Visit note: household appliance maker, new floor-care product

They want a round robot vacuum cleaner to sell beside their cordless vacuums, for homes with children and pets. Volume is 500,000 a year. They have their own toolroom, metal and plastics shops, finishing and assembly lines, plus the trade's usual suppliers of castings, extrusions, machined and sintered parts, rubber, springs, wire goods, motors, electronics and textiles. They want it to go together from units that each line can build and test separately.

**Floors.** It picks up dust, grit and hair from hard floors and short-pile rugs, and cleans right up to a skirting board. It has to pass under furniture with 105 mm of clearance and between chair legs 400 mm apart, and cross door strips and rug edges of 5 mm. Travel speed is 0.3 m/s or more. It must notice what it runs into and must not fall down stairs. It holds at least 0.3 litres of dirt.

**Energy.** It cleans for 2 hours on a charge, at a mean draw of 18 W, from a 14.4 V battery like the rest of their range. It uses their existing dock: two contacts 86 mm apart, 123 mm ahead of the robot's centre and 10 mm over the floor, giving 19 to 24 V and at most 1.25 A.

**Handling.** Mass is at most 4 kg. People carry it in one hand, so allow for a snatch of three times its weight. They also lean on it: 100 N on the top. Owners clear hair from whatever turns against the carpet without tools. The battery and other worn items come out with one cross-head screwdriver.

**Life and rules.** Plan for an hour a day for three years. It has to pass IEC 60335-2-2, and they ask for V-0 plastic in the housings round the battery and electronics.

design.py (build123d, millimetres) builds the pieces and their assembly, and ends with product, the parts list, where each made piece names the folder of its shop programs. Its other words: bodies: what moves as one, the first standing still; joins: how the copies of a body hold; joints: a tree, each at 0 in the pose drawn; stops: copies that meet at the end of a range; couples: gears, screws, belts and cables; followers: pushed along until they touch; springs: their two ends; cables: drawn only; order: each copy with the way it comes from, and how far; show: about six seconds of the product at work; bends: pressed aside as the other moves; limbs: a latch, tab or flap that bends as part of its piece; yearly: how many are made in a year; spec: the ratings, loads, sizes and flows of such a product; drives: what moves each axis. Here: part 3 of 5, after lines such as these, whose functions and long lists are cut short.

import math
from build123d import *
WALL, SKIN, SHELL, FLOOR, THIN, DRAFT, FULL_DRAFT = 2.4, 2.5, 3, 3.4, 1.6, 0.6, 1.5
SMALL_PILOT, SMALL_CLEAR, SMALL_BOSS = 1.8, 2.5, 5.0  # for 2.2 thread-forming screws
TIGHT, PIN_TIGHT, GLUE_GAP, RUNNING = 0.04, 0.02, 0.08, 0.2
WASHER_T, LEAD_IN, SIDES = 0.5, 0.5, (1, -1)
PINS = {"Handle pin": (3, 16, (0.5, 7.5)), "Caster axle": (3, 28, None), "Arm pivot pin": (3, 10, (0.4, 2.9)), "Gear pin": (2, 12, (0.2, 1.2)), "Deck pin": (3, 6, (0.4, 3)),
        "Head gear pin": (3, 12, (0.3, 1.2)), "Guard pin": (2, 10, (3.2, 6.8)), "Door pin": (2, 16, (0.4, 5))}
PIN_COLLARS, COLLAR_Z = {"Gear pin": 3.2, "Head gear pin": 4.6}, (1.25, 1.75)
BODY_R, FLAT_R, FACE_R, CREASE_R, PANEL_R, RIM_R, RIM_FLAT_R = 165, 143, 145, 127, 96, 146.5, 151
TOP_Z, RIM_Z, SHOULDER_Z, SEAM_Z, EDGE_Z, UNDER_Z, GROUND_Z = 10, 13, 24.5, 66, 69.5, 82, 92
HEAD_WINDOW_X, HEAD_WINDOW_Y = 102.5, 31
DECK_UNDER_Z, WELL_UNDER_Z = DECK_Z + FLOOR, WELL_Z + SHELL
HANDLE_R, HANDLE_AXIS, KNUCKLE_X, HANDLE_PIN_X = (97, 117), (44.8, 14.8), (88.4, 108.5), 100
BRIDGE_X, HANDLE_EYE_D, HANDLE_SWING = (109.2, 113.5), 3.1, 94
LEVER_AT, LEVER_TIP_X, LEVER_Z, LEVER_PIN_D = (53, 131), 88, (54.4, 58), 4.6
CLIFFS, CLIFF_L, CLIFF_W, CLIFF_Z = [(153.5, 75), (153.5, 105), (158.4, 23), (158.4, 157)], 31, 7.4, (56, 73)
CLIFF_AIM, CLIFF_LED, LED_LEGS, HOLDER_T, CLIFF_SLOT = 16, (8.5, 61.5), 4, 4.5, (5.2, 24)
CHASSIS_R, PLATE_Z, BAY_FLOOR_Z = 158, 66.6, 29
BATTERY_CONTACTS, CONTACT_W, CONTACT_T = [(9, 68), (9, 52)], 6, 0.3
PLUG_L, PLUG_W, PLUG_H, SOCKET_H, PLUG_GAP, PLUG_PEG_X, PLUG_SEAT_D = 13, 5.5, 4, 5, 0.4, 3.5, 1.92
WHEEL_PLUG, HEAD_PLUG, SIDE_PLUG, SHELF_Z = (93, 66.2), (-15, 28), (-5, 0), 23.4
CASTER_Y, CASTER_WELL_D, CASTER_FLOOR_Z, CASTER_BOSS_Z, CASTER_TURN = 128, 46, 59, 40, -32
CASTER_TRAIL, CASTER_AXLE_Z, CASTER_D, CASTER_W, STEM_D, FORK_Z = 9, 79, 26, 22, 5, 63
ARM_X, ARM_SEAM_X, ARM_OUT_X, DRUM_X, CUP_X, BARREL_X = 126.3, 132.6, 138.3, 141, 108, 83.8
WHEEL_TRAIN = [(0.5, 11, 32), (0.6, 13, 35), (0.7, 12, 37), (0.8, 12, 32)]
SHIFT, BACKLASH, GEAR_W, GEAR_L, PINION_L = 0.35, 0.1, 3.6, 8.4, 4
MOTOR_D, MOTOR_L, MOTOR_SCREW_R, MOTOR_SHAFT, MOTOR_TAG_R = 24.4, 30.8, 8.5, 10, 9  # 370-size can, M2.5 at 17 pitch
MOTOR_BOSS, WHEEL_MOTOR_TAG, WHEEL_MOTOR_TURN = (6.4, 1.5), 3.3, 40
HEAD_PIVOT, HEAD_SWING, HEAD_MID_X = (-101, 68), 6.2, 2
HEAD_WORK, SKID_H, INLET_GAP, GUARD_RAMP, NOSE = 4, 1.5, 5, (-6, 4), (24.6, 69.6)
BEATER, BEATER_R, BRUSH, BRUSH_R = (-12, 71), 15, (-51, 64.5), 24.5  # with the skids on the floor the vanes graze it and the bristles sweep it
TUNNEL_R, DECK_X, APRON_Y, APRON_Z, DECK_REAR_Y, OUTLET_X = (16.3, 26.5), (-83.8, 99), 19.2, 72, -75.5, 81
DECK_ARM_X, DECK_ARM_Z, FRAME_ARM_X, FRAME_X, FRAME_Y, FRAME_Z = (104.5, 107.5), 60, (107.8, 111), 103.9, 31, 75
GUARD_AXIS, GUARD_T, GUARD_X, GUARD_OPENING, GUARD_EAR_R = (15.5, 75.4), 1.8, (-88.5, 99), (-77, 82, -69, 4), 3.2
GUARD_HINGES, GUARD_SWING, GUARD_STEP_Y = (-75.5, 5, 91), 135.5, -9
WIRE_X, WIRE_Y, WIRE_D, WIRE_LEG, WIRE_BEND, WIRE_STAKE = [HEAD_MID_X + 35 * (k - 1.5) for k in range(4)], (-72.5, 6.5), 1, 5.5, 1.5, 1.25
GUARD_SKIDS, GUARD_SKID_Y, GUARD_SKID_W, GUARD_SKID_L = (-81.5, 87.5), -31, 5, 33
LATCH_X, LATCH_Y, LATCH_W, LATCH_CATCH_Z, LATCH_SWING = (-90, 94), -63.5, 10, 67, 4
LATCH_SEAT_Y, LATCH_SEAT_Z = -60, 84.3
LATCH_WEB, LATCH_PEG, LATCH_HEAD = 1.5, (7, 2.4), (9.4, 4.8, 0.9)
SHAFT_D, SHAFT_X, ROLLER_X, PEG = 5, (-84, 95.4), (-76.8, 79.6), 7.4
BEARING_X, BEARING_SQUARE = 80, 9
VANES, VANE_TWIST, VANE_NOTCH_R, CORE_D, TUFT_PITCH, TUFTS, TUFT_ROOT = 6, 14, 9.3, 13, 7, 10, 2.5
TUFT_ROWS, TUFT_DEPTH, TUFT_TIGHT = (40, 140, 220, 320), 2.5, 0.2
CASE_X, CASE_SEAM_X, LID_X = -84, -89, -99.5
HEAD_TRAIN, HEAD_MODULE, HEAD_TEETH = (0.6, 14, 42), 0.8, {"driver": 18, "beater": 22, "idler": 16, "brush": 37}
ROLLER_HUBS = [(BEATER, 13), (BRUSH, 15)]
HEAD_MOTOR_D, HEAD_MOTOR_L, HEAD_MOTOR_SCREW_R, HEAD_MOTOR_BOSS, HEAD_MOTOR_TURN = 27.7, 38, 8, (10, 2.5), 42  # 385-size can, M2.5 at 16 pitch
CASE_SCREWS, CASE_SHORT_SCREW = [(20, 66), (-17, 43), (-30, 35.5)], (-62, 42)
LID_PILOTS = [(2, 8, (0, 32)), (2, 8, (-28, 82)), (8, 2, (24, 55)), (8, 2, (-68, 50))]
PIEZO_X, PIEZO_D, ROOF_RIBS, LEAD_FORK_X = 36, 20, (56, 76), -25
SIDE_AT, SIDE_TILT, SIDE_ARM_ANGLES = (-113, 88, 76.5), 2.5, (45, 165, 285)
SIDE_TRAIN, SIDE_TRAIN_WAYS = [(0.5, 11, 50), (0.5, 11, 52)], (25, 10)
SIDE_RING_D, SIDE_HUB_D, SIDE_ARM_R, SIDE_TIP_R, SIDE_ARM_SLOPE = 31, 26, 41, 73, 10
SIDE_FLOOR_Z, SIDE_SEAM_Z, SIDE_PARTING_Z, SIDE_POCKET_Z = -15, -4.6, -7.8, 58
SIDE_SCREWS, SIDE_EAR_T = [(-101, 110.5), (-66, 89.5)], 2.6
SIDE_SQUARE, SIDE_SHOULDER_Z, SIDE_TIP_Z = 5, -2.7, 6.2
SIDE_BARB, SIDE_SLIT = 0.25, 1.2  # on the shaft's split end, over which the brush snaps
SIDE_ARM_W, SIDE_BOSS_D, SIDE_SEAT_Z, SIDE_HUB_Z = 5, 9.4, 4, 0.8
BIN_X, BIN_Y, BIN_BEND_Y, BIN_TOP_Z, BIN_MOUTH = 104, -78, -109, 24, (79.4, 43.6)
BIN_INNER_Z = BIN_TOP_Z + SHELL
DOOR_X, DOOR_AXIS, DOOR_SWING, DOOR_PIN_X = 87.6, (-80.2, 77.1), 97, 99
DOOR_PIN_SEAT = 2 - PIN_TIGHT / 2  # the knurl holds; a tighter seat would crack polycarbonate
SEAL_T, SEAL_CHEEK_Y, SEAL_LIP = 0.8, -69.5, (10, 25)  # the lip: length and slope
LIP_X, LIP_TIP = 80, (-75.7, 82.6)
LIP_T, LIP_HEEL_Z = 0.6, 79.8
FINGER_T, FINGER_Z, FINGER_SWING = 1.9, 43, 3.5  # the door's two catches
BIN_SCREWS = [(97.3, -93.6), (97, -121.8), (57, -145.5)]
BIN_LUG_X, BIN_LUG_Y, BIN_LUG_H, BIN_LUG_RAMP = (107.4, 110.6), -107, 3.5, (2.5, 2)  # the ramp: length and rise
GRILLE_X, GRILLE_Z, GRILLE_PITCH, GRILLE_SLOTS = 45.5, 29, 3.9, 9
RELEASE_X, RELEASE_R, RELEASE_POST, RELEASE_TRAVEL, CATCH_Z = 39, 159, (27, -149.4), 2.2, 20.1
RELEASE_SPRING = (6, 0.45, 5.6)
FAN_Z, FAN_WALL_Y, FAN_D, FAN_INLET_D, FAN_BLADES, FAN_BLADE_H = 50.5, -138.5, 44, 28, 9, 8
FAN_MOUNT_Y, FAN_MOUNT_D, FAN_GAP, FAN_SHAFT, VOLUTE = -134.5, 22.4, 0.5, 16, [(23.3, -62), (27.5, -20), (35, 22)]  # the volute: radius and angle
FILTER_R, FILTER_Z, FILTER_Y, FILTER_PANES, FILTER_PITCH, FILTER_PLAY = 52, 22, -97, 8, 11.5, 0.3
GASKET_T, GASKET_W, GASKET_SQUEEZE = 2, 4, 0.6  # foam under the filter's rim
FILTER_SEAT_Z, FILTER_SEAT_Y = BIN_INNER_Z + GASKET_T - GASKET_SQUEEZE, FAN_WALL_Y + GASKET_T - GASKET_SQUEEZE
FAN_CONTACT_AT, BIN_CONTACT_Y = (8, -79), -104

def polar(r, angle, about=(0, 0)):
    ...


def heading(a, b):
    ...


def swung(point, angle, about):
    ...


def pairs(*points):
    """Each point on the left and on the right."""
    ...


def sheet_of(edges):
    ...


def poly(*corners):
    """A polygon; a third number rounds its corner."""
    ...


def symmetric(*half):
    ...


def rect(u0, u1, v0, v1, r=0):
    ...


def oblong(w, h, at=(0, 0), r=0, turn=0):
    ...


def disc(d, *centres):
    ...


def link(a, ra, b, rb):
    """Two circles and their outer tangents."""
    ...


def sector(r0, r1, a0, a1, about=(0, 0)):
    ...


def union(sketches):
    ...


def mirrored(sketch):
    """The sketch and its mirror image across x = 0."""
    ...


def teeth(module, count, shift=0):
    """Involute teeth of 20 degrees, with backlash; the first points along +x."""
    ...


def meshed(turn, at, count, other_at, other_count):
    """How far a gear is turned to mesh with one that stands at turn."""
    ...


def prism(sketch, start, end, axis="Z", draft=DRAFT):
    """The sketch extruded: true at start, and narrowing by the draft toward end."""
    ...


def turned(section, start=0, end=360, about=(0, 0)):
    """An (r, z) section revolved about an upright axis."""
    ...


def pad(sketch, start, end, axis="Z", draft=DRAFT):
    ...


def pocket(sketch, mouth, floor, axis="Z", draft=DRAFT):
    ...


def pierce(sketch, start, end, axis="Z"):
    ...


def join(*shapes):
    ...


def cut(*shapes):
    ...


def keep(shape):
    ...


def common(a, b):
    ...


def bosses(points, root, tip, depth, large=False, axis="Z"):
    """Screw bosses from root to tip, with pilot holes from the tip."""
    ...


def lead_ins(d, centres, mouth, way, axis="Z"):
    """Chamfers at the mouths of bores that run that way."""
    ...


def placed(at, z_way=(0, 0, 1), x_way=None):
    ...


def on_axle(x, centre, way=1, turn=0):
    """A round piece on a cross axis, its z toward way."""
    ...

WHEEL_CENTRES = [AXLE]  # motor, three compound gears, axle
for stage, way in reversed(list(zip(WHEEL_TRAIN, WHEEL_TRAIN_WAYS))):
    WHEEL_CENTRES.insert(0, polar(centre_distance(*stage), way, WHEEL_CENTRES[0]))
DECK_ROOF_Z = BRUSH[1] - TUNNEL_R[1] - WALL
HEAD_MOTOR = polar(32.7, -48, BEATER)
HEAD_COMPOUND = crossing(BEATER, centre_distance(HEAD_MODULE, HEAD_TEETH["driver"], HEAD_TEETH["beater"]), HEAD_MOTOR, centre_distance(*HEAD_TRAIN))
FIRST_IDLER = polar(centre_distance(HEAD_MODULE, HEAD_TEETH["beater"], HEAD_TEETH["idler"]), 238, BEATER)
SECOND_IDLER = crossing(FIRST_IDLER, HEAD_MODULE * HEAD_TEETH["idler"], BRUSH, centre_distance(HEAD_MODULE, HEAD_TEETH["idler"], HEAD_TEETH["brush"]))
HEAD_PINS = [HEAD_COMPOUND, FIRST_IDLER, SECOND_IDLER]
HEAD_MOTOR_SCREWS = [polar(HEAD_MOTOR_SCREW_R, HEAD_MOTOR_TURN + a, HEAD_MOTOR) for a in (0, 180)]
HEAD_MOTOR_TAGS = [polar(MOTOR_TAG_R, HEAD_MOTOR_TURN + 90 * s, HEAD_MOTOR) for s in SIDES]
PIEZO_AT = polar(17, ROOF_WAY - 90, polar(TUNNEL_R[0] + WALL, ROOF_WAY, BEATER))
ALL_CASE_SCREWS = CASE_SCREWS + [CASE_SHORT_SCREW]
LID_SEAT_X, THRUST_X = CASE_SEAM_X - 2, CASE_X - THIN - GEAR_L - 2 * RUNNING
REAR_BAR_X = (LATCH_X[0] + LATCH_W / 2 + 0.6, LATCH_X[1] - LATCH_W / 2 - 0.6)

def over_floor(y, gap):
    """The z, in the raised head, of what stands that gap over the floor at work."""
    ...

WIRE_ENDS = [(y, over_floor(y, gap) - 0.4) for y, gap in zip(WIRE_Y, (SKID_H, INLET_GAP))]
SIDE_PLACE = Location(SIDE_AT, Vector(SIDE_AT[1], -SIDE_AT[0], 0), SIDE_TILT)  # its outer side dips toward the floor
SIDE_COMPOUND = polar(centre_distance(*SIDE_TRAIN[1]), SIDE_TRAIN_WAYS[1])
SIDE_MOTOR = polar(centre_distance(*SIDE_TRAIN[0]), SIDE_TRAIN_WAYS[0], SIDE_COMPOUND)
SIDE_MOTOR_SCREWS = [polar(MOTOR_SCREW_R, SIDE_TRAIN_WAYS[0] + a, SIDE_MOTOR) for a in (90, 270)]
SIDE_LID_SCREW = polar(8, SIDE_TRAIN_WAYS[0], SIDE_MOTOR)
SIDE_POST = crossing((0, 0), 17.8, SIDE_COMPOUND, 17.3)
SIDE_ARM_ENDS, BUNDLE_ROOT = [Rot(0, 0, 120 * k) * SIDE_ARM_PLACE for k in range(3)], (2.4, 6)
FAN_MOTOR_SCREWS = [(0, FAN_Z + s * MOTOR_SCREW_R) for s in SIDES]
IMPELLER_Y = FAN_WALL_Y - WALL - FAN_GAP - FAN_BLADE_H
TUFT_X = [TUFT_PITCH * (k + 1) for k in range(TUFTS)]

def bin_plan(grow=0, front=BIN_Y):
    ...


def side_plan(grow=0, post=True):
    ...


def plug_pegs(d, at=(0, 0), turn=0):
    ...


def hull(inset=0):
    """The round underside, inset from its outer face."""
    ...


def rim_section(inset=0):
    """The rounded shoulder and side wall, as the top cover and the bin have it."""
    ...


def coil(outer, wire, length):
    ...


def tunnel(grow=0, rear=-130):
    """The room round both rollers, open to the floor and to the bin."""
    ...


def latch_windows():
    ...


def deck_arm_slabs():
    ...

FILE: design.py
def make_deck():
    left, (y, z) = DECK_X[1], GUARD_AXIS
    roof, square = DECK_ROOF_Z, BEARING_SQUARE / 2 + 0.1
    # The apron ends in a ski nose, on which a sill or a rug's edge lifts the head
    nose = poly((APRON_Y, APRON_Z - 2), (NOSE[0] - 2.4, APRON_Z - 2), (NOSE[0] - 2.3, NOSE[1] - 1.4), (NOSE[0] - 0.05, NOSE[1] - 1.4), NOSE, (APRON_Y + 0.9, APRON_Z + 2.4), (APRON_Y + 0.1, APRON_Z + 2.4), (APRON_Y, APRON_Z))
    section = ((tunnel(WALL) + rect(0, APRON_Y, APRON_Z - 2, APRON_Z)) & rect(DECK_REAR_Y, 40, 0, APRON_Z)) + nose
    with BuildPart() as part:
        pad(section, DECK_X[0], left + 1, "X", 0)
        keep(prism(rect(-120, left + 0.3, -120, 60), roof - 1, 90))
        cut(prism(tunnel(), -120, 120, "X", 0) & prism(rect(-130, left - 1.9, -140, 60), 90, roof))
        # Rear cheeks and the arms that it swings on
        pad(mirrored(rect(OUTLET_X, DECK_ARM_X[1], DECK_REAR_Y, DECK_REAR_Y + 2.5)) + rect(DECK_X[0], -OUTLET_X, DECK_REAR_Y, DECK_REAR_Y + 7.5), roof, APRON_Z)
        arm = poly((DECK_REAR_Y, roof), (DECK_REAR_Y + 1, roof), (DECK_REAR_Y + 1, APRON_Z), (HEAD_PIVOT[0] - 4, HEAD_PIVOT[1] + 3.6, 3), (HEAD_PIVOT[0] - 4.2, DECK_ARM_Z))
        join(common(deck_arm_slabs(), prism(arm, -120, 120, "X", 0)))
        pierce(disc(3 + RUNNING, HEAD_PIVOT), -120, 120, "X")
        pierce(latch_windows(), DECK_REAR_Y - 1, DECK_REAR_Y + 3, "Y")
        pocket(rect(left - 4, left + 2, DECK_REAR_Y + 2.4, DECK_REAR_Y + 7), APRON_Z + 1, LATCH_CATCH_Z - 5)
        # Saddle of the roller bearings
        saddle = tunnel(1) & rect(DECK_REAR_Y, 20, 0, APRON_Z)
        for u, v in (BEATER, BRUSH):
            saddle -= poly((u - square, v - square + 0.1), (u + square, v - square + 0.1), (u + square + 0.3, 90), (u - square - 0.3, 90))
        join(common(prism(saddle, 80, 100, "X", 0), prism(rect(89, 91.8, DECK_REAR_Y + 7.7, 30), roof, 80)))
        # Ribs on the roof
        spine = poly((BRUSH[0], roof), (BEATER[0] - 8, roof), (APRON_Y + 1.8, APRON_Z - 1), BEATER, BRUSH) - tunnel(1)
        join(*[common(prism(spine, x - 2, x + 2, "X", 0), prism(rect(x - 1.1, x + 1.1, -90, 30), APRON_Z, roof)) for x in ROOF_RIBS])
        # Two forks hold the motor's leads, so that its tags don't bend as the head floats
        for u, v in HEAD_MOTOR_TAGS:
            join(prism(oblong(WALL, 5.4, (LEAD_FORK_X, u)), APRON_Z - 1, v - 2.4) - prism(tunnel(1), -120, 0, "X", 0))
            pierce(oblong(4, 1.5, (LEAD_FORK_X, u)), v - 3, v + 0.8)
        # Apron: ribs, a slot, and the lugs of the guard's hinge, which carry the nose's slope on to the guard
        pad(union([rect(x - 0.8, x + 0.8, 13, APRON_Y + 0.6) for x in (-35, 54)]), APRON_Z, APRON_Z + 2)
        pierce(oblong(2.4, 2.4, (-2, APRON_Y + 1.6)), NOSE[1], FRAME_Z)
        lug = poly((y - 4, APRON_Z - 1), (NOSE[0] - 1.8, APRON_Z - 1), (NOSE[0] - 1.8, APRON_Z - 0.2), (y + 1.6, z + GUARD_EAR_R + 0.1, 3), (y - 3.3, z + GUARD_EAR_R + 0.1, 3))
        for x in GUARD_HINGES:
            join(common(prism(lug, x - 3, x + 3, "X", 0), prism(rect(x - 2.1, x + 2.1, 0, 30), APRON_Z - 1, 90)))
        pierce(disc(2 - PIN_TIGHT, GUARD_AXIS), -120, -60, "X")
        pierce(disc(2 - PIN_TIGHT, GUARD_AXIS), 60, 120, "X")
        # Lugs for the gear case's screws and the window of the dirt sensor
        for u, v in CASE_SCREWS:
            join(prism(rect(DECK_X[0], DECK_X[0] + 10, u - 2.25, u + 2.25), min(v + 14, APRON_Z - 1), v - 2.6) - prism(tunnel(1), -120, 0, "X", 0))
        pocket(disc(SMALL_PILOT, *CASE_SCREWS), DECK_X[0], DECK_X[0] + 8.5, "X")
        pocket(disc(PIEZO_D - 5, (PIEZO_X, PIEZO_AT[0])), roof, APRON_Z)
    return part.part


def make_dirt_sensor():
    with BuildPart() as part:
        pad(disc(PIEZO_D), 0, 0.3, draft=0)
        pad(disc(14), 0.3, 0.5, draft=0)
    return part.part


def case_plan(inset=0):
    t = inset
    return poly((24.5 - t, 31.5 + t, 8 - t), (24.5 - t, 75 - 0.6 * t), (10 - 0.3 * t, 82.2 - t), (-59 + 0.4 * t, 82.2 - t), (-68.4 + t, 72 - 0.4 * t), (-68.4 + t, 37 + t, 5 - t), (-42, 31.5 + t))


def make_gear_case():
    wall = CASE_X - THIN
    with BuildPart() as part:
        pad(case_plan(), CASE_X, CASE_SEAM_X, "X")
        pocket(case_plan(1.3) - disc(SMALL_BOSS + 2.4, *ALL_CASE_SCREWS), CASE_SEAM_X, wall, "X")
        for centre, d in ROLLER_HUBS:
            pad(disc(d + 4, centre), CASE_X, CASE_X + 5, "X")
            pocket(disc(d + RUNNING, centre), wall, CASE_X + 5, "X")
            lead_ins(d + RUNNING, [centre], wall, 1, "X")
        pad(disc(SMALL_BOSS, *CASE_SCREWS), CASE_X, DECK_X[0], "X", 0)
        pierce(disc(HEAD_MOTOR_BOSS[0] + 0.1, HEAD_MOTOR) + disc(2.7, *HEAD_MOTOR_SCREWS) + disc(3 - PIN_TIGHT, *HEAD_PINS), wall, CASE_X, "X")
        pierce(disc(PIN_COLLARS["Head gear pin"] + RUNNING, *HEAD_PINS), wall, CASE_X - COLLAR_Z[0], "X")
        pocket(disc(SMALL_CLEAR, *CASE_SCREWS) + disc(SMALL_PILOT, CASE_SHORT_SCREW), CASE_SEAM_X, DECK_X[0], "X")
    return part.part


def make_gear_lid():
    inside = LID_X + THIN
    with BuildPart() as part:
        pad(case_plan(), CASE_SEAM_X, LID_X, "X")
        pocket(case_plan(1.5) - disc(7.4, *ALL_CASE_SCREWS), CASE_SEAM_X, inside, "X")
        pocket(disc(4.9, *ALL_CASE_SCREWS), LID_X, LID_SEAT_X, "X")
        pierce(disc(SMALL_CLEAR, *ALL_CASE_SCREWS), LID_X, CASE_SEAM_X, "X")
        # Bearings of the pins and of the two output gears
        pad(disc(6.4, *HEAD_PINS) + disc(8.4, BEATER, BRUSH), inside, THRUST_X, "X")
        pierce(disc(3.05, *HEAD_PINS) + disc(5 + RUNNING, BEATER, BRUSH), THRUST_X, inside, "X")
        lead_ins(3.05, HEAD_PINS, THRUST_X, -1, "X")
        lead_ins(5 + RUNNING, [BEATER, BRUSH], THRUST_X, -1, "X")
        # Four ribs enter the case and guide the lid before the pins do
        ribs = lambda t: union([oblong(w - t, h - t, at) for w, h, at in LID_PILOTS])
        pad(ribs(0) & case_plan(1), inside, CASE_SEAM_X, "X")
        pad(ribs(0.2) & case_plan(1.4), CASE_SEAM_X, CASE_SEAM_X + 2.8, "X", 6)
    return part.part


def socket_gear(count, hub_d):
    """Drives a roller by its square peg; z = 0 is the face toward the roller."""
    with BuildPart() as part:
        pad(teeth(HEAD_MODULE, count), 0, 4, draft=0)
        if count > 30:
            pierce(disc(HEAD_MODULE * count - 6) - disc(hub_d), 4, 2.2)
        pad(disc(hub_d), 0, -6.8)
        pad(disc(5), 4, 11.8)
        pocket(oblong(PEG + 0.45, PEG + 0.45, r=0.6), -6.8, 1.2)  # with play to tilt the roller out of its saddle
        pocket(disc(2.2), 11.8, 3)
    return part.part


def make_beater_gear():
    return socket_gear(HEAD_TEETH["beater"], ROLLER_HUBS[0][1])


def make_brush_gear():
    return socket_gear(HEAD_TEETH["brush"], ROLLER_HUBS[1][1])


def make_idler_gear():
    with BuildPart() as part:
        pad(teeth(HEAD_MODULE, HEAD_TEETH["idler"]), 0, 4, draft=0)
        pad(disc(5.6), 4, GEAR_L)
        pierce(disc(3.12), 0, GEAR_L)
    return part.part


def make_roller_shaft():  # knurled under the peg and the moulding
    with BuildPart() as part:
        join(turned(poly(*pin_profile(SHAFT_D, *SHAFT_X))))
    return part.part


def make_drive_peg():
    with BuildPart() as part:
        pad(disc(17), ROLLER_X[0] - 1.8, ROLLER_X[0], draft=0)
        pad(oblong(PEG, PEG, r=0.6), ROLLER_X[0] - 1.8, SHAFT_X[0])
        pierce(disc(SHAFT_D - TIGHT), SHAFT_X[0], ROLLER_X[0])
        pocket(disc(SHAFT_D + 0.3), ROLLER_X[0], SHAFT_X[0] + 5, draft=1.5)
    return part.part


def vanes(section):
    """The section twisted from the roller's middle to both ends, in a shallow V."""
    face = Pos(0, 0, HEAD_MID_X) * section.face()
    return Part([Solid.extrude_linear_with_rotation(face, (0, 0, HEAD_MID_X), (0, 0, end - HEAD_MID_X), math.copysign(VANE_TWIST, end - HEAD_MID_X)) for end in ROLLER_X])


def make_beater():
    """Six rubber vanes, notched where the guard's wires run."""
    root, corners = 7, []
    for k in range(VANES):
        corners += [swung(p, 360 / VANES * k - VANE_TWIST / 2, (0, 0)) for p in ((root, -1.4), (BEATER_R - 0.05, -0.7), (BEATER_R - 0.05, 0.7), (root, 1.4))]
    with BuildPart() as part:
        join(vanes(poly(*corners)))
        cut(*[turned(rect(VANE_NOTCH_R, 20, x - 1.3, x + 1.3)) for x in WIRE_X])
        pierce(disc(SHAFT_D), -100, 100)
    return part.part


def brush_blank():
    (start, end), mid = ROLLER_X, HEAD_MID_X
    flange = lambda z, d, t: poly((0, z - t / 2), (d / 2, z - t / 2 + 0.55), (d / 2, z + t / 2 - 0.55), (0, z + t / 2))
    with BuildPart() as part:
        pad(disc(CORE_D), start + 1, end - 1, draft=0)
        join(*[turned(flange(z, d, 2.4)) for z, d in ((start + 1.2, 26), (mid, 28), (end - 1.2, 26))])
        # Two tall ribs that keep hair from winding in
        pad(oblong(36.8, 2), start + 1.5, end - 1.5, draft=0)
        pierce(disc(SHAFT_D), -100, 100)
    return part.part


def make_brush_core():
    r, holes = CORE_D / 2, disc(TUFT_ROOT, *[(0, HEAD_MID_X + s * x) for x in TUFT_X for s in SIDES])
    with BuildPart() as part:
        join(brush_blank())
        cut(*[Rot(0, 0, a) * prism(holes, r - TUFT_DEPTH, r + 1, "X", 0) for a in TUFT_ROWS])
    return part.part


def make_bristle_row():
    """A half row of nylon tufts on its binding tape: x is radial, z runs along the roller."""
    r = CORE_D / 2
    with BuildPart() as part:
        pad(rect(r, r + 0.5, -1, 1), TUFT_X[0], TUFT_X[-1], draft=0)
        pad(disc(TUFT_ROOT + TUFT_TIGHT, *[(0, z) for z in TUFT_X]), r - TUFT_DEPTH, r + 2, "X", 0)
        spread = [(0, 0), (-13, 3), (13, -3), (-7, -7), (7, 7), (-2, 8.5), (2, -8.5), (-19, -4), (19, 4)]
        hairs = [Pos(r + 1.4, 0.7 * side / 19, z + 0.8 * along / 8.5) * Rot(0, -0.75 * along, side) * prism(oblong(0.45, 0.45), 0, BRUSH_R - r - 1.4, "X", 0) for z in TUFT_X for side, along in spread]
        join(*hairs)
    return part.part


def roller_bearing(d):
    """The yellow end cap: a cup that sheds hair, and a square that sits in the deck's saddle."""
    with BuildPart() as part:
        pad(disc(d), 0, 5)
        pad(disc(15), 5, 8.6)
        pad(oblong(BEARING_SQUARE, BEARING_SQUARE, r=1), 8.6, 16.7)
        pocket(disc(d - 3.2) - disc(7.4), 0, 3.3)
        pocket(disc(11.8) - disc(7.5), 3.3, 6.8)
        pocket(disc(SHAFT_D + 0.45), 0, 15.6)
    return part.part


def make_beater_bearing():
    return roller_bearing(24)


def make_brush_bearing():
    return roller_bearing(31)


def guard_form(inset=0):
    """All that lies behind the guard's face, which is level at work, ramps back to the inlet, and steps back under the latches."""
    face = [(y, over_floor(y, gap) - inset) for y, gap in ((30, INLET_GAP), (GUARD_RAMP[1], INLET_GAP), (GUARD_RAMP[0], SKID_H), (-90, SKID_H))]
    seats = rect(-120, REAR_BAR_X[0] + 0.3 + inset, -100, LATCH_SEAT_Y + 0.3 + inset) + rect(REAR_BAR_X[1] - 0.3 - inset, 120, -100, LATCH_SEAT_Y + 0.3 + inset)
    return prism(poly((-90, 60), (30, 60), *face), -110, 110, "X", 0) - prism(seats, GROUND_Z, LATCH_SEAT_Z - inset)


def make_guard():
    (right, left), (y, z), bar = GUARD_X, GUARD_AXIS, REAR_BAR_X
    x0, x1, y0, y1 = GUARD_OPENING
    rear, front, corner, seat, high = DECK_REAR_Y, y1 + 7, LATCH_Y - 3.2, LATCH_SEAT_Y, over_floor(DECK_REAR_Y, SKID_H)
    outline = poly((DECK_X[0] + 0.2, front), (DECK_X[0] + 0.2, GUARD_STEP_Y), (right, GUARD_STEP_Y), (right, seat), (LATCH_X[0] - 6, seat), (LATCH_X[0] - 6, corner), (bar[0], corner), (bar[0], rear),
                   (bar[1], rear), (bar[1], corner), (left + 1, corner), (left + 1, seat), (left, seat), (left, front))
    upright = lambda sketch: prism(sketch, 70, GROUND_Z, draft=0)
    hanging = lambda sketch, end: common(prism(sketch, high, end), guard_form(GUARD_T / 2))
    standing_out = lambda sketch, height: common(upright(sketch), guard_form(-height)) - guard_form(GUARD_T / 2)
    with BuildPart() as part:
        join(common(upright(outline - rect(*GUARD_OPENING, 1)), guard_form()) - guard_form(GUARD_T))
        # Skirts: they close round the rollers' ends and press their bearings home
        skirts = rect(x0 - 2, x1 + 2, y1 + 0.1, y1 + 2.3) + rect(x0 - 2.1, x0 - 0.1, rear + 1, y1 + 1) + rect(x1 + 0.1, x1 + 2.1, rear + 1, y1 + 1) + rect(left - 2.1, left - 0.1, seat + 4, y1 + 5)
        join(hanging(skirts, APRON_Z + 0.3), hanging(rect(x0 - 3, x1 + 3, rear + 0.1, rear + 2), APRON_Z + 3))
        for start, end, sizes in ((x0 - 4, x0 + 1, (19, 27.4)), (x1 - 1, x1 + 3, (24.4, 32))):
            pierce(disc(sizes[0], BEATER) + disc(sizes[1], BRUSH), start, end, "X")
        join(*[hanging(oblong(2.4, 7, (94.2, u)), v + BEARING_SQUARE / 2) for u, v in (BEATER, BRUSH)])
        # Hinge forks, which lie in the front bar's plane
        ear = link(GUARD_AXIS, GUARD_EAR_R, (y1 + 4.4, z + 0.8), 2.4) + rect(y1 + 2, y1 + 4.4, z + 0.8, z + 3)
        for x in GUARD_HINGES:
            cheeks = rect(x - 4.9, x - 2.3, y1, 30) + rect(x + 2.3, x + 4.9, y1, 30)
            join(*[common(prism(ear, x - 6, x + 6, "X", 0), prism(cheeks, z, z + s * 5)) for s in SIDES])
        pierce(disc(2 + RUNNING, GUARD_AXIS), -120, -60, "X")
        pierce(disc(2 + RUNNING, GUARD_AXIS), 60, 120, "X")
        # Clamps of the wires, and the clip towers along both bars
        towers = [(HEAD_MID_X + s * u, v) for s in SIDES for u, v in ((12.5, y0 - 3.2), (57.5, y0 - 3.2), (23, y1 + 4.4), (46, y1 + 4.4))]
        clamps = [oblong(4, 4.4, (x, v - math.copysign(0.2, v)), 0.6) for x in WIRE_X for v in WIRE_Y]
        join(standing_out(union(clamps + [oblong(7, 6.2 if v < 0 else 4.8, (u, v), 0.6) for u, v in towers]), 0.5))
        join(common(prism(union([oblong(7, 2, (u, rear + 0.2)) for u, v in towers if v < 0]), high + 0.5, UNDER_Z + 1), guard_form(-0.5)))
        cut(upright(union([oblong(4, 1.1, (u, v + s * 1.05)) for u, v in towers for s in SIDES])) - guard_form(0.1))
        # Seats of wires, skids and latches, and the groove and the sunk field beside the left skid
        for v, level in WIRE_ENDS:
            join(hanging(union([oblong(3.8, 4.4, (x, v - math.copysign(0.3, v)), 1) for x in WIRE_X]), level - WIRE_LEG + WIRE_STAKE + 0.05))
            pierce(disc(WIRE_D + 0.1, *[(x, v) for x in WIRE_X]), level - WIRE_LEG, GROUND_Z)
            pierce(union([oblong(1.2, 2.4, (x, v - math.copysign(0.6, v))) for x in WIRE_X]), level - 1.8, GROUND_Z)
        for x in WIRE_X:
            pierce(poly(*[(v, level - WIRE_D / 2) for v, level in WIRE_ENDS], *[(v, GROUND_Z) for v in WIRE_Y[::-1]]), x - 0.6, x + 0.6, "X")
        pierce(union([oblong(GUARD_SKID_W - 2, GUARD_SKID_L + 0.3, (x, GUARD_SKID_Y - 0.05)) for x in GUARD_SKIDS] + [oblong(LATCH_PEG[0] + 0.1, LATCH_PEG[1] + 0.1, (x, LATCH_Y)) for x in LATCH_X]), LATCH_SEAT_Z - GUARD_T, GROUND_Z)
        cut(upright(rect(87.5, 97, -57, -50, 0.6) + oblong(1, GUARD_SKID_L, (GUARD_SKIDS[1] - 4, GUARD_SKID_Y), 0.4)) - guard_form(0.6))
    return part.part


def guard_wire_blank():
    feet = [(y, z - WIRE_LEG) for y, z in WIRE_ENDS]
    with BuildPart() as part:
        with BuildLine(Plane.YZ):
            FilletPolyline(feet[0], *WIRE_ENDS, feet[1], radius=WIRE_BEND)
        with BuildSketch(Plane((0, *feet[0]))):
            Circle(WIRE_D / 2)
        sweep()
    return part.part


def make_guard_wire():
    with BuildPart() as part:
        join(guard_wire_blank())
        # Both tips are pinched flat behind the guard
        for y, z in WIRE_ENDS:
            pierce(oblong(4, 4, (0, y)), z - WIRE_LEG - 1, z - WIRE_LEG + WIRE_STAKE)
            pad(oblong(1.6, 0.5, (0, y)), z - WIRE_LEG, z - WIRE_LEG + WIRE_STAKE, draft=0)
    return part.part


def make_guard_skid():
    side, tongue, end = GUARD_SKID_W / 2, GUARD_SKID_W / 2 - 1 - GLUE_GAP, GUARD_SKID_L / 2
    with BuildPart() as part:
        pad(symmetric((tongue, end), (side, end - 2), (side, 2 - end), (tongue, -end)), 0, SKID_H, draft=3)
        keep(prism(symmetric((end + 1, 0), (end - 3.5, SKID_H + 0.2)), -GUARD_SKID_W, GUARD_SKID_W, "X", 0))  # a ramp at each end
        pad(rect(-tongue, tongue, -end, end), 0, -1.7, draft=0)
        pierce(union([oblong(12, 1.1, (0, 3.2 * k), turn=50) for k in range(-4, 5)]) & oblong(GUARD_SKID_W - 1.8, GUARD_SKID_L - 6), SKID_H - 0.4, SKID_H)
    return part.part


def latch_blank():
    """A thumb lever on a springy web; its hook catches in the deck's cheek."""
    top, y, back, catch = LATCH_SEAT_Z, LATCH_Y, DECK_REAR_Y + 2.6, LATCH_CATCH_Z
    section = poly((y + 2.2, top), (y + 2.2, top + 2, 0.8), (y - 2.6, top + 2), (y - 3, top + LATCH_WEB), (back + 2.4, top + LATCH_WEB), (back + 2, top + 3), (back - 2.6, top + 2.6, 1), (back - 2.6, top - 1), (back - 2.4, APRON_Z + 1.5), (back, APRON_Z + 0.5),
                   (back, catch - 0.05), (back - 1, catch - 0.05), (back - 1, catch - 0.8), (back + 0.6, catch - 3.4), (back + 1.6, catch - 3.4), (back + 1.6, top - 1), (back + 2.2, top))
    with BuildPart() as part:
        pad(section, 0, LATCH_W / 2, "X")
        pad(section, 0, -LATCH_W / 2, "X")
        pierce(mirrored(rect(3.6, 6, catch - 4, catch + 0.5)), back - 2, back + 2, "Y")
        pad(oblong(*LATCH_PEG, (0, y)), top + 0.5, top - GUARD_T - math.prod(LATCH_HEAD) / math.prod(LATCH_PEG), draft=0)
    return part.part


def make_latch():
    under, (width, length, height) = LATCH_SEAT_Z - GUARD_T, LATCH_HEAD
    with BuildPart() as part:
        join(latch_blank())
        # The peg is heat-staked behind the guard
        pierce(oblong(width, length, (0, LATCH_Y)), under - 3, under)
        pad(oblong(width, length, (0, LATCH_Y)), under - height, under, draft=0)
    return part.part


# Side brush module, about the brush's axis

def make_side_case():
    floor = SIDE_FLOOR_Z + THIN
    ears = [link(p, 3.2, polar(5, heading(p, (SIDE_AT[0] + c[0], SIDE_AT[1] + c[1])), p), 4.5) for p, c in zip(SIDE_SCREWS, (SIDE_COMPOUND, SIDE_MOTOR))]
    level = SIDE_PLACE.inverse()
    with BuildPart() as part:
        pad(side_plan(), SIDE_PARTING_Z, SIDE_FLOOR_Z, draft=FULL_DRAFT)
        pad(side_plan(), SIDE_PARTING_Z, SIDE_SEAM_Z, draft=FULL_DRAFT)
        join(level * prism(union(ears) - disc(SMALL_CLEAR + 0.2, *SIDE_SCREWS), PLATE_Z, PLATE_Z + SIDE_EAR_T, draft=0))
        pocket(side_plan(-1.5, False), SIDE_SEAM_Z, floor, draft=FULL_DRAFT)
        pocket(disc(SMALL_BOSS + 0.1, SIDE_POST), SIDE_SEAM_Z, floor)
        lead_ins(SMALL_BOSS + 0.1, [SIDE_POST], SIDE_SEAM_Z, -1)
        bosses([SIDE_LID_SCREW], floor, SIDE_SEAM_Z, 9)
        pierce(disc(MOTOR_BOSS[0] + 0.1, SIDE_MOTOR) + disc(2.7, *SIDE_MOTOR_SCREWS) + disc(2 - PIN_TIGHT, SIDE_COMPOUND) + disc(5 + RUNNING), SIDE_FLOOR_Z, floor)
        pierce(disc(SMALL_CLEAR, SIDE_POST) + plug_pegs(PLUG_SEAT_D, SIDE_PLUG, 90), SIDE_FLOOR_Z, floor)
        pierce(disc(PIN_COLLARS["Gear pin"] + RUNNING, SIDE_COMPOUND), SIDE_FLOOR_Z + COLLAR_Z[0], floor)
        lead_ins(5 + RUNNING, [(0, 0)], floor, -1)
    return part.part


def make_side_lid():
    top = SIDE_SEAM_Z + THIN
    with BuildPart() as part:
        pad(side_plan(-0.05, False) + disc(SMALL_BOSS + 1, SIDE_POST), SIDE_SEAM_Z, top, draft=FULL_DRAFT)
        cut(common(turned(poly((SIDE_RING_D / 2, top), (22, SIDE_SEAM_Z + 0.1), (22, 0), (SIDE_RING_D / 2, 0))), prism(disc(9, SIDE_POST) - disc(30, SIDE_COMPOUND), SIDE_SEAM_Z, 0, draft=0)))  # it follows the bottom cover's slope
        pad(disc(SIDE_RING_D - 0.4) - disc(SIDE_RING_D - 3.6), top, 0.6, draft=FULL_DRAFT)
        pad(disc(6, SIDE_COMPOUND), top, top + 0.7, draft=FULL_DRAFT)
        pierce(disc(8 + RUNNING) + disc(SMALL_CLEAR, SIDE_LID_SCREW), SIDE_SEAM_Z, top)
        pierce(disc(2.05, SIDE_COMPOUND), SIDE_SEAM_Z, top + 0.1)
        # A post beside the brush's bearing pilots the lid in the case and takes a second screw
        bosses([SIDE_POST], SIDE_SEAM_Z, SIDE_FLOOR_Z + THIN, 8)
        lead_ins(2.05, [SIDE_COMPOUND], SIDE_SEAM_Z, 1)
        lead_ins(8 + RUNNING, [(0, 0)], SIDE_SEAM_Z, 1)
    return part.part


def make_side_output_gear():
    module, _, count = SIDE_TRAIN[1]
    top = SIDE_SEAM_Z - RUNNING
    with BuildPart() as part:
        pad(teeth(module, count, -SHIFT), top - GEAR_W, top, draft=0)
        pierce(disc(20.5) - disc(8), top - GEAR_W, top - 2)
        pad(disc(5), top - GEAR_W, SIDE_FLOOR_Z + 0.2)
        pad(disc(8), top, SIDE_SHOULDER_Z, draft=0)
        pad(oblong(SIDE_SQUARE, SIDE_SQUARE), SIDE_SHOULDER_Z, SIDE_TIP_Z)
        # Two barbs on its split end hold the brush; slides in the mould form them
        root, crest = SIDE_SQUARE / 2 - 0.3, SIDE_SQUARE / 2 + SIDE_BARB
        pad(mirrored(poly((root, SIDE_SEAT_Z - 0.35), (crest, SIDE_SEAT_Z + 0.6), (crest, SIDE_SEAT_Z + 0.8), (root, SIDE_TIP_Z - 0.1))), -1.6, 1.6, "Y", 0)
        pierce(rect(-SIDE_SLIT / 2, SIDE_SLIT / 2, -4, 4), SIDE_TIP_Z, SIDE_SHOULDER_Z + 0.2)
        pocket(disc(2), SIDE_FLOOR_Z + 0.2, top - GEAR_W)
    return part.part


def arm_slots():
    return union([Rot(0, 0, 120 * k) * rect(6.6, 20, -SIDE_ARM_W / 2, SIDE_ARM_W / 2) for k in range(3)])


def hub_hollow():
    """The (r, z) section of the room under the hub's dome."""
    rim, boss = (SIDE_HUB_D / 2 - 1.7, SIDE_HUB_Z), SIDE_BOSS_D / 2
    return sheet_of([Edge.make_three_point_arc(rim, (8.6, 3.6), (boss, 4.8)), Edge.make_line((boss, 4.8), (boss - 0.05, SIDE_HUB_Z)), Edge.make_line((boss - 0.05, SIDE_HUB_Z), rim)])


def make_side_hub():
    r, boss = SIDE_HUB_D / 2, SIDE_BOSS_D / 2
    corners = [(r, SIDE_HUB_Z), (boss - 0.05, SIDE_HUB_Z), (boss - 0.1, SIDE_SHOULDER_Z), (0, SIDE_SHOULDER_Z), (0, 6.6), (4, 6.6)]
    dome = sheet_of([*[Edge.make_line(a, b) for a, b in zip(corners, corners[1:])], Edge.make_three_point_arc(corners[-1], (9.6, 4.8), corners[0])])
    with BuildPart() as part:
        join(turned(dome - hub_hollow()))
        pierce(arm_slots(), 0, 10)
        pocket(oblong(SIDE_SQUARE + 0.06, SIDE_SQUARE + 0.06), SIDE_SHOULDER_Z, SIDE_SEAT_Z + 0.1)
        pocket(disc(7.4), 6.6, SIDE_SEAT_Z)  # the barbs catch on its floor
    return part.part


def bundle_root(out=1.5):
    """The end of a bundle of bristles is melted to a knob, which anchors it in its arm"""
    d, depth = BUNDLE_ROOT
    return prism(disc(d), 1 - depth, out, "X", 0) + prism(disc(d + 0.6), -depth, 1 - depth, "X", 0)


def make_side_arms():
    """Moulded over the hub, to which it bonds, and over the roots of the three bundles."""
    arm = prism(oblong(SIDE_ARM_W, 3, r=1), -34.4, -4, "X", 0) + prism(oblong(SIDE_ARM_W + 0.3, 4.2, r=1.6), -7, 0, "X", 0)
    with BuildPart() as part:
        join(turned(hub_hollow()))
        pad(arm_slots() & disc(SIDE_HUB_D - 2), SIDE_HUB_Z, 3.2, draft=0)
        join(*[end * arm for end in SIDE_ARM_ENDS])
        cut(*[end * bundle_root() for end in SIDE_ARM_ENDS])
    return part.part


def make_side_bristles():
    length = SIDE_TIP_R - SIDE_ARM_R
    with BuildPart() as part:
        join(bundle_root())
        spread = [(k * 1.3, (k % 3 - 1) * 1.3) for k in range(-5, 6)]
        join(*[Pos(1, 0.12 * side, 0.35 * up) * Rot(0, -2 - up, side) * prism(oblong(0.6, 0.5), 0, length - 1, "X", 0) for side, up in spread])
    return part.part


# Bin

def bin_form(inset=0):
    rim = rim_section(inset)
    return common(turned(poly((0, BIN_TOP_Z + inset), (RIM_R + inset, BIN_TOP_Z + inset), *rim, (0, rim[-1][1]))), prism(bin_plan(-inset), SEAM_Z + 1, RIM_Z - 1))


def release_plan(grow=0):
    return disc(2 * (RELEASE_R + grow)) & rect(-RELEASE_X - grow, RELEASE_X + grow, -200, -100)


def grille():
    return union([rect(-GRILLE_X, GRILLE_X, z, z + 2) for z in (GRILLE_Z + GRILLE_PITCH * k for k in range(GRILLE_SLOTS))])

def doorway(floor=BIN_INNER_Z):
    return prism(rect(-DOOR_X - 0.7, DOOR_X + 0.7, BIN_Y - 4, BIN_Y + 4), SEAM_Z, floor)


def bin_lugs():
    return prism(mirrored(rect(*BIN_LUG_X, -200, BIN_LUG_Y) - bin_plan(-1)), SEAM_Z, SEAM_Z - BIN_LUG_H)


def make_bin():
    floor, (run, rise) = BIN_INNER_Z, BIN_LUG_RAMP
    with BuildPart() as part:
        join(bin_form())
        cut(bin_form(SHELL) - prism(release_plan(SHELL), 5, floor))
        pocket(release_plan(0.5), RIM_Z - 1, BIN_TOP_Z)
        cut(doorway())
        pierce(grille(), -170, -150, "Y")
        # Runners that ride under the top cover, so that the bin can't tip off its catch
        pad(mirrored(rect(32, 34, BIN_Y - 12, BIN_Y - 1)), BIN_TOP_Z, WELL_UNDER_Z + 0.15)
        # Lugs that ride up onto the head frame's ledges and carry the bin close to its centre of weight
        join(bin_lugs() - prism(poly((BIN_LUG_Y - run, SEAM_Z), (BIN_LUG_Y, SEAM_Z - rise), (BIN_LUG_Y, SEAM_Z)), -120, 120, "X", 0))
        # Posts for the floor, ribs that locate the fan wall and the filter, stops of the door
        outward = (0, *[heading((0, 0), p) for p in BIN_SCREWS[1:]])
        posts = [Pos(*p) * Rot(0, 0, a) * rect(-3, 12, -2.7, 2.7, 2.4) for p, a in zip(BIN_SCREWS, outward)]
        join(common(prism(mirrored(union(posts)), RIM_Z, SEAM_Z), bin_form(1)))
        join(common(prism(mirrored(rect(RELEASE_X + 2, 90, FAN_WALL_Y - WALL + 0.2, FAN_WALL_Y + 0.8)), RIM_Z, floor), bin_form(1)))
        pocket(disc(SMALL_PILOT, *pairs(*BIN_SCREWS)), SEAM_Z, SEAM_Z - 9)
        ribs = mirrored(rect(FILTER_R + FILTER_PLAY, FILTER_R + 1.9, -128, FILTER_Y - 4) + rect(28, 38, FAN_WALL_Y - WALL - 1.7, FAN_WALL_Y - WALL - 0.1) + rect(74, 75.6, BIN_Y - 8, BIN_Y - SHELL - 0.05))
        pad(ribs, floor, floor + 4)
        join(common(prism(mirrored(rect(FILTER_R + 13.9, FILTER_R + 16.5, FAN_WALL_Y + 0.1, BIN_Y - 14)), RIM_Z, FAN_Z + 6), bin_form(1)))
        bosses(pairs((FAN_CONTACT_AT[0], BIN_CONTACT_Y)), floor, floor + 4.5, 8)
        pierce(disc(4.8, *pairs(RELEASE_POST)) + mirrored(oblong(CONTACT_W + 0.4, 1.2, (FAN_CONTACT_AT[0], BIN_CONTACT_Y - 4.1))), BIN_TOP_Z, floor)
    return part.part


def bin_floor_form(inset=0):
    shoulders = prism(mirrored(rect(HEAD_WINDOW_X - 0.8 - inset, 130, BIN_BEND_Y - 2 - inset, -60)), 90, FRAME_Z - 0.3 - inset)
    ridge = prism(rect(-93 + inset / 2, 93 - inset / 2, -93 + inset / 2, BIN_Y - 2.2 - inset / 2, 4), UNDER_Z - 0.5 - inset, UNDER_Z + 4.6 - inset, draft=32)
    return common(hull(inset), prism(bin_plan(-inset), SEAM_Z - 1, 90)) - shoulders + ridge


def make_bin_floor():
    screws = pairs(*BIN_SCREWS)
    with BuildPart() as part:
        join(bin_floor_form())
        cut(bin_floor_form(SHELL))
        join(common(prism(disc(9.2, *screws), UNDER_Z, SEAM_Z), bin_floor_form(0.8)))
        pocket(disc(6.2, *screws), UNDER_Z + 6, SEAM_Z + 2)
        pierce(disc(SMALL_CLEAR, *screws), SEAM_Z - 1, SEAM_Z + 3)
        pierce(disc(5, *pairs((98, BIN_Y - 4.5))), UNDER_Z - 0.8, UNDER_Z)
        # Doorway, and the lugs of the door's hinge
        join(common(prism(mirrored(rect(DOOR_X, HEAD_WINDOW_X - 2, DOOR_AXIS[0] - 2.3, BIN_Y - 1)), UNDER_Z - 1, DOOR_AXIS[1] - 2.3), bin_floor_form(0.8)))
        cut(doorway(UNDER_Z - WALL), prism(rect(-DOOR_X - 0.6, DOOR_X + 0.6, BIN_Y - 5, BIN_Y - 3), SEAM_Z, UNDER_Z - WALL))
        pierce(disc(DOOR_PIN_SEAT, DOOR_AXIS), -120, 120, "X")
        # A rib presses the filter onto its gasket, four more take the fan wall between them
        pad(rect(-0.8, 0.8, FAN_WALL_Y + GASKET_T + 0.2, -112), UNDER_Z - 1, FILTER_Z + FILTER_R)
        join(common(prism(mirrored(rect(26, 50, FAN_WALL_Y + 0.1, FAN_WALL_Y + 1.7) + rect(26, 50, FAN_WALL_Y - WALL - 1.7, FAN_WALL_Y - WALL - 0.1)), UNDER_Z, 72), bin_floor_form(0.8)))
    return part.part


def make_bin_door():
    """It swings down to empty the bin and free the filter; two springy fingers click behind the jambs."""
    (y, z), top, back, finger = DOOR_AXIS, BIN_INNER_Z + 0.4, BIN_Y - SHELL, DOOR_X - FINGER_T
    bump = poly((finger, back), (DOOR_X, back), (DOOR_X, back - 0.3), (DOOR_X + 0.9, back - 1.1), (DOOR_X + 0.9, back - 1.4), (DOOR_X - 0.3, back - 2.6), (finger, back - 2.6))
    with BuildPart() as part:
        pad(rect(-DOOR_X, DOOR_X, top, z) - rect(-BIN_MOUTH[0], BIN_MOUTH[0], BIN_MOUTH[1], SEAM_Z, 2), BIN_Y, back, "Y", 0)
        pad(disc(2 * (BIN_Y - y), DOOR_AXIS), -DOOR_X, DOOR_X, "X", 0)
        pierce(mirrored(rect(finger - 1.3, finger, top - 1, FINGER_Z)), BIN_Y, back, "Y")
        pad(mirrored(bump), top, top + 3, draft=0)
        for s in SIDES:
            pierce(disc(2 + RUNNING, DOOR_AXIS), s * (DOOR_X - 5.5), s * DOOR_X, "X")
    return part.part


def make_door_seal():
    """It enters the head's outlet like a funnel: the roof's edge rides on its lip as the head floats, and its cheeks run between the deck's."""
    (x, mouth), face, roof = BIN_MOUTH, BIN_Y + SEAL_T, BRUSH[1] - TUNNEL_R[1]
    top, bottom = roof - 0.4, APRON_Z - 0.5
    y, z = polar(*SEAL_LIP, (face, top))
    with BuildPart() as part:
        pad(rect(-x - 4, x + 4, top, bottom) - rect(-x, x, mouth, 90), BIN_Y, face, "Y", 0)
        pad(mirrored(rect(x + 0.1, OUTLET_X - 0.3, mouth - 2, bottom - 0.1)), face, SEAL_CHEEK_Y, "Y")
        pad(poly((face, top), (y, z), (y, z + 0.9), (face, top + 0.9)), 1 - x, x - 1, "X", 0)
    return part.part


def bin_lip_corners():
    root, (y, z) = BIN_Y - 0.1, LIP_TIP
    foot = root + LIP_T
    return [(root, LIP_HEEL_Z), (foot + 0.4, LIP_HEEL_Z), (y, z), (y - LIP_T, z), (foot, LIP_HEEL_Z + 0.8), (foot, UNDER_Z), (root, UNDER_Z)]


def make_bin_lip():
    """A rubber V-strip on the floor's front edge; the guard's skirt folds its blade as the head sinks."""
    with BuildPart() as part:
        pad(poly(*bin_lip_corners()), -LIP_X, LIP_X, "X", 0)
    return part.part


def make_bin_release():
    low, posts = BIN_TOP_Z - RELEASE_TRAVEL, pairs(RELEASE_POST)
    form = lambda t: common(turned(poly((RIM_R + 0.3 + t, low), (RIM_R + 0.45 + t, RIM_Z + t), (RIM_FLAT_R - 0.35 * t, RIM_Z + t), (RELEASE_R - t, RIM_Z + 6.8 + 0.45 * t), (RELEASE_R - t, low)), 230, 310), prism(rect(-RELEASE_X + t, RELEASE_X - t, -200, 0), low, 5))
    tongue = poly((-RIM_R - 1, low), (-RIM_R - 1, low - THIN), (-RIM_R + 3.2, low - THIN), (-RIM_R + 3.2, DECK_UNDER_Z + 0.1), (-RIM_R + 4, DECK_UNDER_Z + 0.1), (-RIM_R + 8.5, low - 1), (-RIM_R + 8.5, low))
    with BuildPart() as part:
        join(form(0))
        cut(form(THIN))
        # Catch, spring seats and guide posts
        pad(tongue, -6, 6, "X", 0)
        join(common(prism(disc(6.8, *posts), RIM_Z, BIN_TOP_Z - RELEASE_SPRING[2]), form(0.8)))
        pad(disc(4.6, *posts), BIN_TOP_Z - RELEASE_SPRING[2], BIN_INNER_Z)
        pocket(disc(SMALL_PILOT, *posts), BIN_INNER_Z, RIM_Z + 4.5)
    return part.part


def make_release_spring():
    return coil(*RELEASE_SPRING)


def make_fan_housing():
    y, fan, top = FAN_WALL_Y, (0, FAN_Z), BIN_INNER_Z
    inset = SHELL + 0.15
    room = poly((100, top), (BODY_R - 0.5 - inset, top), (BODY_R - inset, SEAM_Z + 1), (BODY_R - inset - 0.8, EDGE_Z - 1.1), (FLAT_R - 0.25 * inset, UNDER_Z - inset), (100, UNDER_Z - inset))
    with BuildPart() as part:
        # The wall fills the bin's section, so that no air passes the filter by
        join(common(turned(room, 220, 320), prism(rect(-100, 100, 0, 90), y, y - WALL, "Y", 0)))
        # It shrouds the blades; the air enters its eye between the four legs of the motor's seat
        pierce(disc(FAN_INLET_D, fan), y, y - WALL, "Y")
        pad(disc(FAN_MOUNT_D, fan), FAN_MOUNT_Y, FAN_MOUNT_Y - WALL, "Y", 0)
        pad(union([Pos(*fan) * Rot(0, 0, 45 + 90 * k) * rect(FAN_MOUNT_D / 2 - 0.4, FAN_INLET_D / 2 + 3.5, -1, 1) for k in range(4)]), y, FAN_MOUNT_Y, "Y")
        pierce(disc(MOTOR_BOSS[0] + 0.1, fan) + disc(2.7, *FAN_MOTOR_SCREWS), FAN_MOUNT_Y, FAN_MOUNT_Y - WALL, "Y")
        # Twin volute: from a tongue at the ceiling and one at the floor, each half widens toward the grille
        inner, outer = ([polar(r + t, a) for r, a in VOLUTE] for t in (0, 1.8))
        scroll = sheet_of([Edge.make_three_point_arc(*inner), Edge.make_line(inner[2], outer[2]), Edge.make_three_point_arc(*outer[::-1]), Edge.make_line(outer[0], inner[0])])
        pad(union([Pos(*fan) * Rot(0, 0, a) * scroll for a in (0, 180)]), y - WALL, IMPELLER_Y - 1.4, "Y")
    return part.part


def make_impeller():
    blade = sector(15.3, 16.7, -128, -66.5, (9, 0))  # curved backward
    with BuildPart() as part:
        pad(disc(FAN_D), 0, -1.4, draft=0)
        pad(union([Rot(0, 0, 360 / FAN_BLADES * k) * blade for k in range(FAN_BLADES)]) + disc(6), 0, FAN_BLADE_H)
        pierce(disc(2 - PIN_TIGHT), -2, FAN_BLADE_H)
    return part.part


def filter_hood(inset=0):
    return prism(disc(2 * (FILTER_R - inset), (0, FILTER_Z)) & rect(-70, 70, FILTER_SEAT_Z, 90), FILTER_SEAT_Y - 5 * bool(inset), FILTER_Y + 2, "Y", 0) & prism(rect(-70, 70, -160, FILTER_Y - inset), BIN_TOP_Z, 80, draft=4)


def make_filter_frame():
    with BuildPart() as part:
        join(filter_hood())
        cut(filter_hood(1.8))
        pocket(union([oblong(FILTER_PITCH - 2.2, 26.5, (FILTER_PITCH * (k - (FILTER_PANES - 1) / 2), -120.7), 1.5) for k in range(FILTER_PANES)]), FILTER_Z + FILTER_R + 1, BIN_TOP_Z + 10)
        # Pull tab; the shut door bears on it and presses the hood onto the fan wall's gasket
        pad(rect(-10, 10, FILTER_Y - 1.5, BIN_Y - SHELL), FILTER_SEAT_Z, FILTER_SEAT_Z + 1.8, draft=0)
        pad(rect(-10, 10, BIN_Y - SHELL - 1.8, BIN_Y - SHELL), FILTER_SEAT_Z, BIN_MOUTH[1] - 4)
    return part.part


def make_filter_cloth():
    with BuildPart() as part:
        pad(sector(FILTER_R - 2.4, FILTER_R - 1.8, 16, 164, (0, FILTER_Z)), FILTER_SEAT_Y + 1, FILTER_Y - 8, "Y", 0)
    return part.part


def filter_gasket_corners():
    x, rear, front = FILTER_R + 0.2, FAN_WALL_Y + GASKET_T, FILTER_Y + 0.8
    half = [(x, front, 1), (x, rear, 0), (x - GASKET_W, rear, 0), (x - GASKET_W, front - GASKET_W, 1)]
    return half + [(-u, v, r) for u, v, r in reversed(half)]


def make_filter_gasket():  # on the bin's ceiling
    with BuildPart() as part:
        pad(poly(*filter_gasket_corners()), 0, GASKET_T, draft=0)
    return part.part


def fan_gasket_corners():
    """Two arcs about the hood's axis, each as the corners of its tangents, that stand on the bin's ceiling."""
    foot, corners = BIN_INNER_Z - FILTER_Z, []
    for r, way in ((FILTER_R + 0.2, 1), (FILTER_R + 0.2 - GASKET_W, -1)):
        start = math.degrees(math.asin(foot / r))
        step = (180 - 2 * start) / 4
        tangents = [(*polar(r / math.cos(math.radians(step / 2)), start + step * (k + 0.5)), r - 0.1) for k in range(4)]
        corners += [(*polar(r, start), 0), *tangents, (*polar(r, 180 - start), 0)][::way]
    return corners


def make_fan_gasket():  # on the fan's wall
    with BuildPart() as part:
        pad(poly(*fan_gasket_corners()), 0, GASKET_T, draft=0)
    return part.part


# Knurled pins

def pin_profile(d, start, end):
    return [(0, start), (0.4 * d, start), (d / 2, start + 0.1 * d), (d / 2, end - 0.1 * d), (0.4 * d, end), (0, end)]


def knurled_profile(name):
    d, length, _ = PINS[name]
    profile = pin_profile(d, 0, length)
    if name in PIN_COLLARS:
        (under, over), collar = COLLAR_Z, PIN_COLLARS[name] / 2
        profile[3:3] = [(d / 2, under), (collar, under), (collar, over), (d / 2, over)]
    return profile


def knurled_pin(name):
    with BuildPart() as part:
        join(turned(poly(*knurled_profile(name))))
    return part.part


def make_handle_pin():
    return knurled_pin("Handle pin")


def make_caster_axle():
    return knurled_pin("Caster axle")


def make_arm_pivot_pin():
    return knurled_pin("Arm pivot pin")


def make_gear_pin():
    return knurled_pin("Gear pin")


def make_deck_pin():
    return knurled_pin("Deck pin")


def make_head_gear_pin():
    return knurled_pin("Head gear pin")


def make_guard_pin():
    return knurled_pin("Guard pin")


def make_door_pin():
    return knurled_pin("Door pin")


# Standard parts

def tapping_screw(d, length):
    head_d, head_h = {2.2: (4.2, 1.83), 2.9: (5.5, 2.41)}[d]
    with BuildPart() as part:
        join(turned(poly((0, -length), (0.1 * d, -length), (d / 2, 0.8 * d - length), (d / 2, 0), (head_d / 2, 0), (head_d / 2, 0.58 * head_h), (0.33 * head_d, head_h), (0, head_h))))
        pierce(oblong(0.55 * head_d, 0.22 * d) + oblong(0.22 * d, 0.55 * head_d), 0.46 * head_h, head_h)
    return part.part


def machine_screw(length):  # ISO 7045 M2.5
    with BuildPart() as part:
        join(turned(poly((0, -length), (0.95, -length), (1.25, 0.3 - length), (1.25, 0), (2.5, 0), (2.5, 0.94), (1.45, 2.1), (0, 2.1))))
        pierce(oblong(2.6, 0.6) + oblong(0.6, 2.6), 0.85, 2.1)
    return part.part


def make_wave_washer():
    with BuildPart() as part:
        pad(disc(6) - disc(4), -0.1, BRIDGE_X[0] - KNUCKLE_X[1] + 0.1, draft=0)
    return part.part


def washer(size):  # ISO 7089
    outer, inner = {2.5: (6, 2.7), 3: (7, 3.2)}[size]
    with BuildPart() as part:
        pad(disc(outer) - disc(inner), 0, WASHER_T, draft=0)
    return part.part


def make_led():  # 3 mm, leaded
    with BuildPart() as part:
        join(turned(poly((0, 0), (1.9, 0), (1.9, 1), (1.5, 1), (1.5, 5.16, 1.35), (0, 5.16))))
        pad(oblong(3, 0.5), 0, -LED_LEGS, draft=0)
    return part.part


# Places of the copies

UP, DOWN, AHEAD, ASTERN, LEFT, RIGHT = (0, 0, 1), (0, 0, -1), (0, 1, 0), (0, -1, 0), (1, 0, 0), (-1, 0, 0)


def standing(points, z, head=UP):
    return [placed((*p[:2], z), head, LEFT) for p in points]


def across(x, centres, way):
    return [on_axle(x, c, way) for c in centres]


def on_both_sides(x, centres, way=1, turn=0):
    return [on_axle(s * x, c, s * way, turn) for s in SIDES for c in centres]


WHEEL_TURNS = [0]
for stage, a, b in zip(WHEEL_TRAIN, WHEEL_CENTRES, WHEEL_CENTRES[1:]):
    WHEEL_TURNS.append(meshed(WHEEL_TURNS[-1], a, stage[1], b, stage[2]))
HEAD_MESHES = [(HEAD_MOTOR, HEAD_TRAIN[1], HEAD_COMPOUND, HEAD_TRAIN[2]), (HEAD_COMPOUND, HEAD_TEETH["driver"], BEATER, HEAD_TEETH["beater"]), (BEATER, HEAD_TEETH["beater"], FIRST_IDLER, HEAD_TEETH["idler"]),
               (FIRST_IDLER, HEAD_TEETH["idler"], SECOND_IDLER, HEAD_TEETH["idler"]), (SECOND_IDLER, HEAD_TEETH["idler"], BRUSH, HEAD_TEETH["brush"])]
HEAD_TURNS = [0]
for mesh in HEAD_MESHES:
    HEAD_TURNS.append(meshed(HEAD_TURNS[-1], *mesh))
SIDE_COMPOUND_TURN = meshed(SIDE_ARM_ANGLES[0], (0, 0), SIDE_TRAIN[1][2], SIDE_COMPOUND, SIDE_TRAIN[1][1])
SIDE_PINION_TURN = meshed(SIDE_COMPOUND_TURN, SIDE_COMPOUND, SIDE_TRAIN[0][2], SIDE_MOTOR, SIDE_TRAIN[0][1])

CLIFF_PLACES = [Pos(*polar(r, a)) * Rot(0, 0, a - 90) for r, a in CLIFFS]
CASTER_PLACE = Pos(0, CASTER_Y) * Rot(0, 0, CASTER_TURN)
CASTER_AXLE = (-CASTER_TRAIL, CASTER_AXLE_Z)
LEVER_MID_Z = sum(LEVER_Z) / 2
ENCODER_X = ARM_X - MOTOR_L - MOTOR_BOSS[1]
HEAD_GEAR_X = CASE_X - THIN - RUNNING
BRUSH_TURN = 100
BRUSH_PLACE = on_axle(0, BRUSH, 1, BRUSH_TURN)
SIDE_GEAR_Z = SIDE_FLOOR_Z + THIN + RUNNING
SIDE_MOTOR_PLACE = SIDE_PLACE * Pos(*SIDE_MOTOR, SIDE_FLOOR_Z) * Rot(0, 0, SIDE_TRAIN_WAYS[0] + 90)
SIDE_BRUSH_PLACE = SIDE_PLACE * Rot(0, 0, SIDE_ARM_ANGLES[0])
FAN_PLACE = placed((0, FAN_MOUNT_Y, FAN_Z), ASTERN, UP)
SOCKET_SEATS = [*pairs((*WHEEL_PLUG, SHELF_Z)), (*HEAD_PLUG, BAY_FLOOR_Z)]  # left wheel, right wheel, head
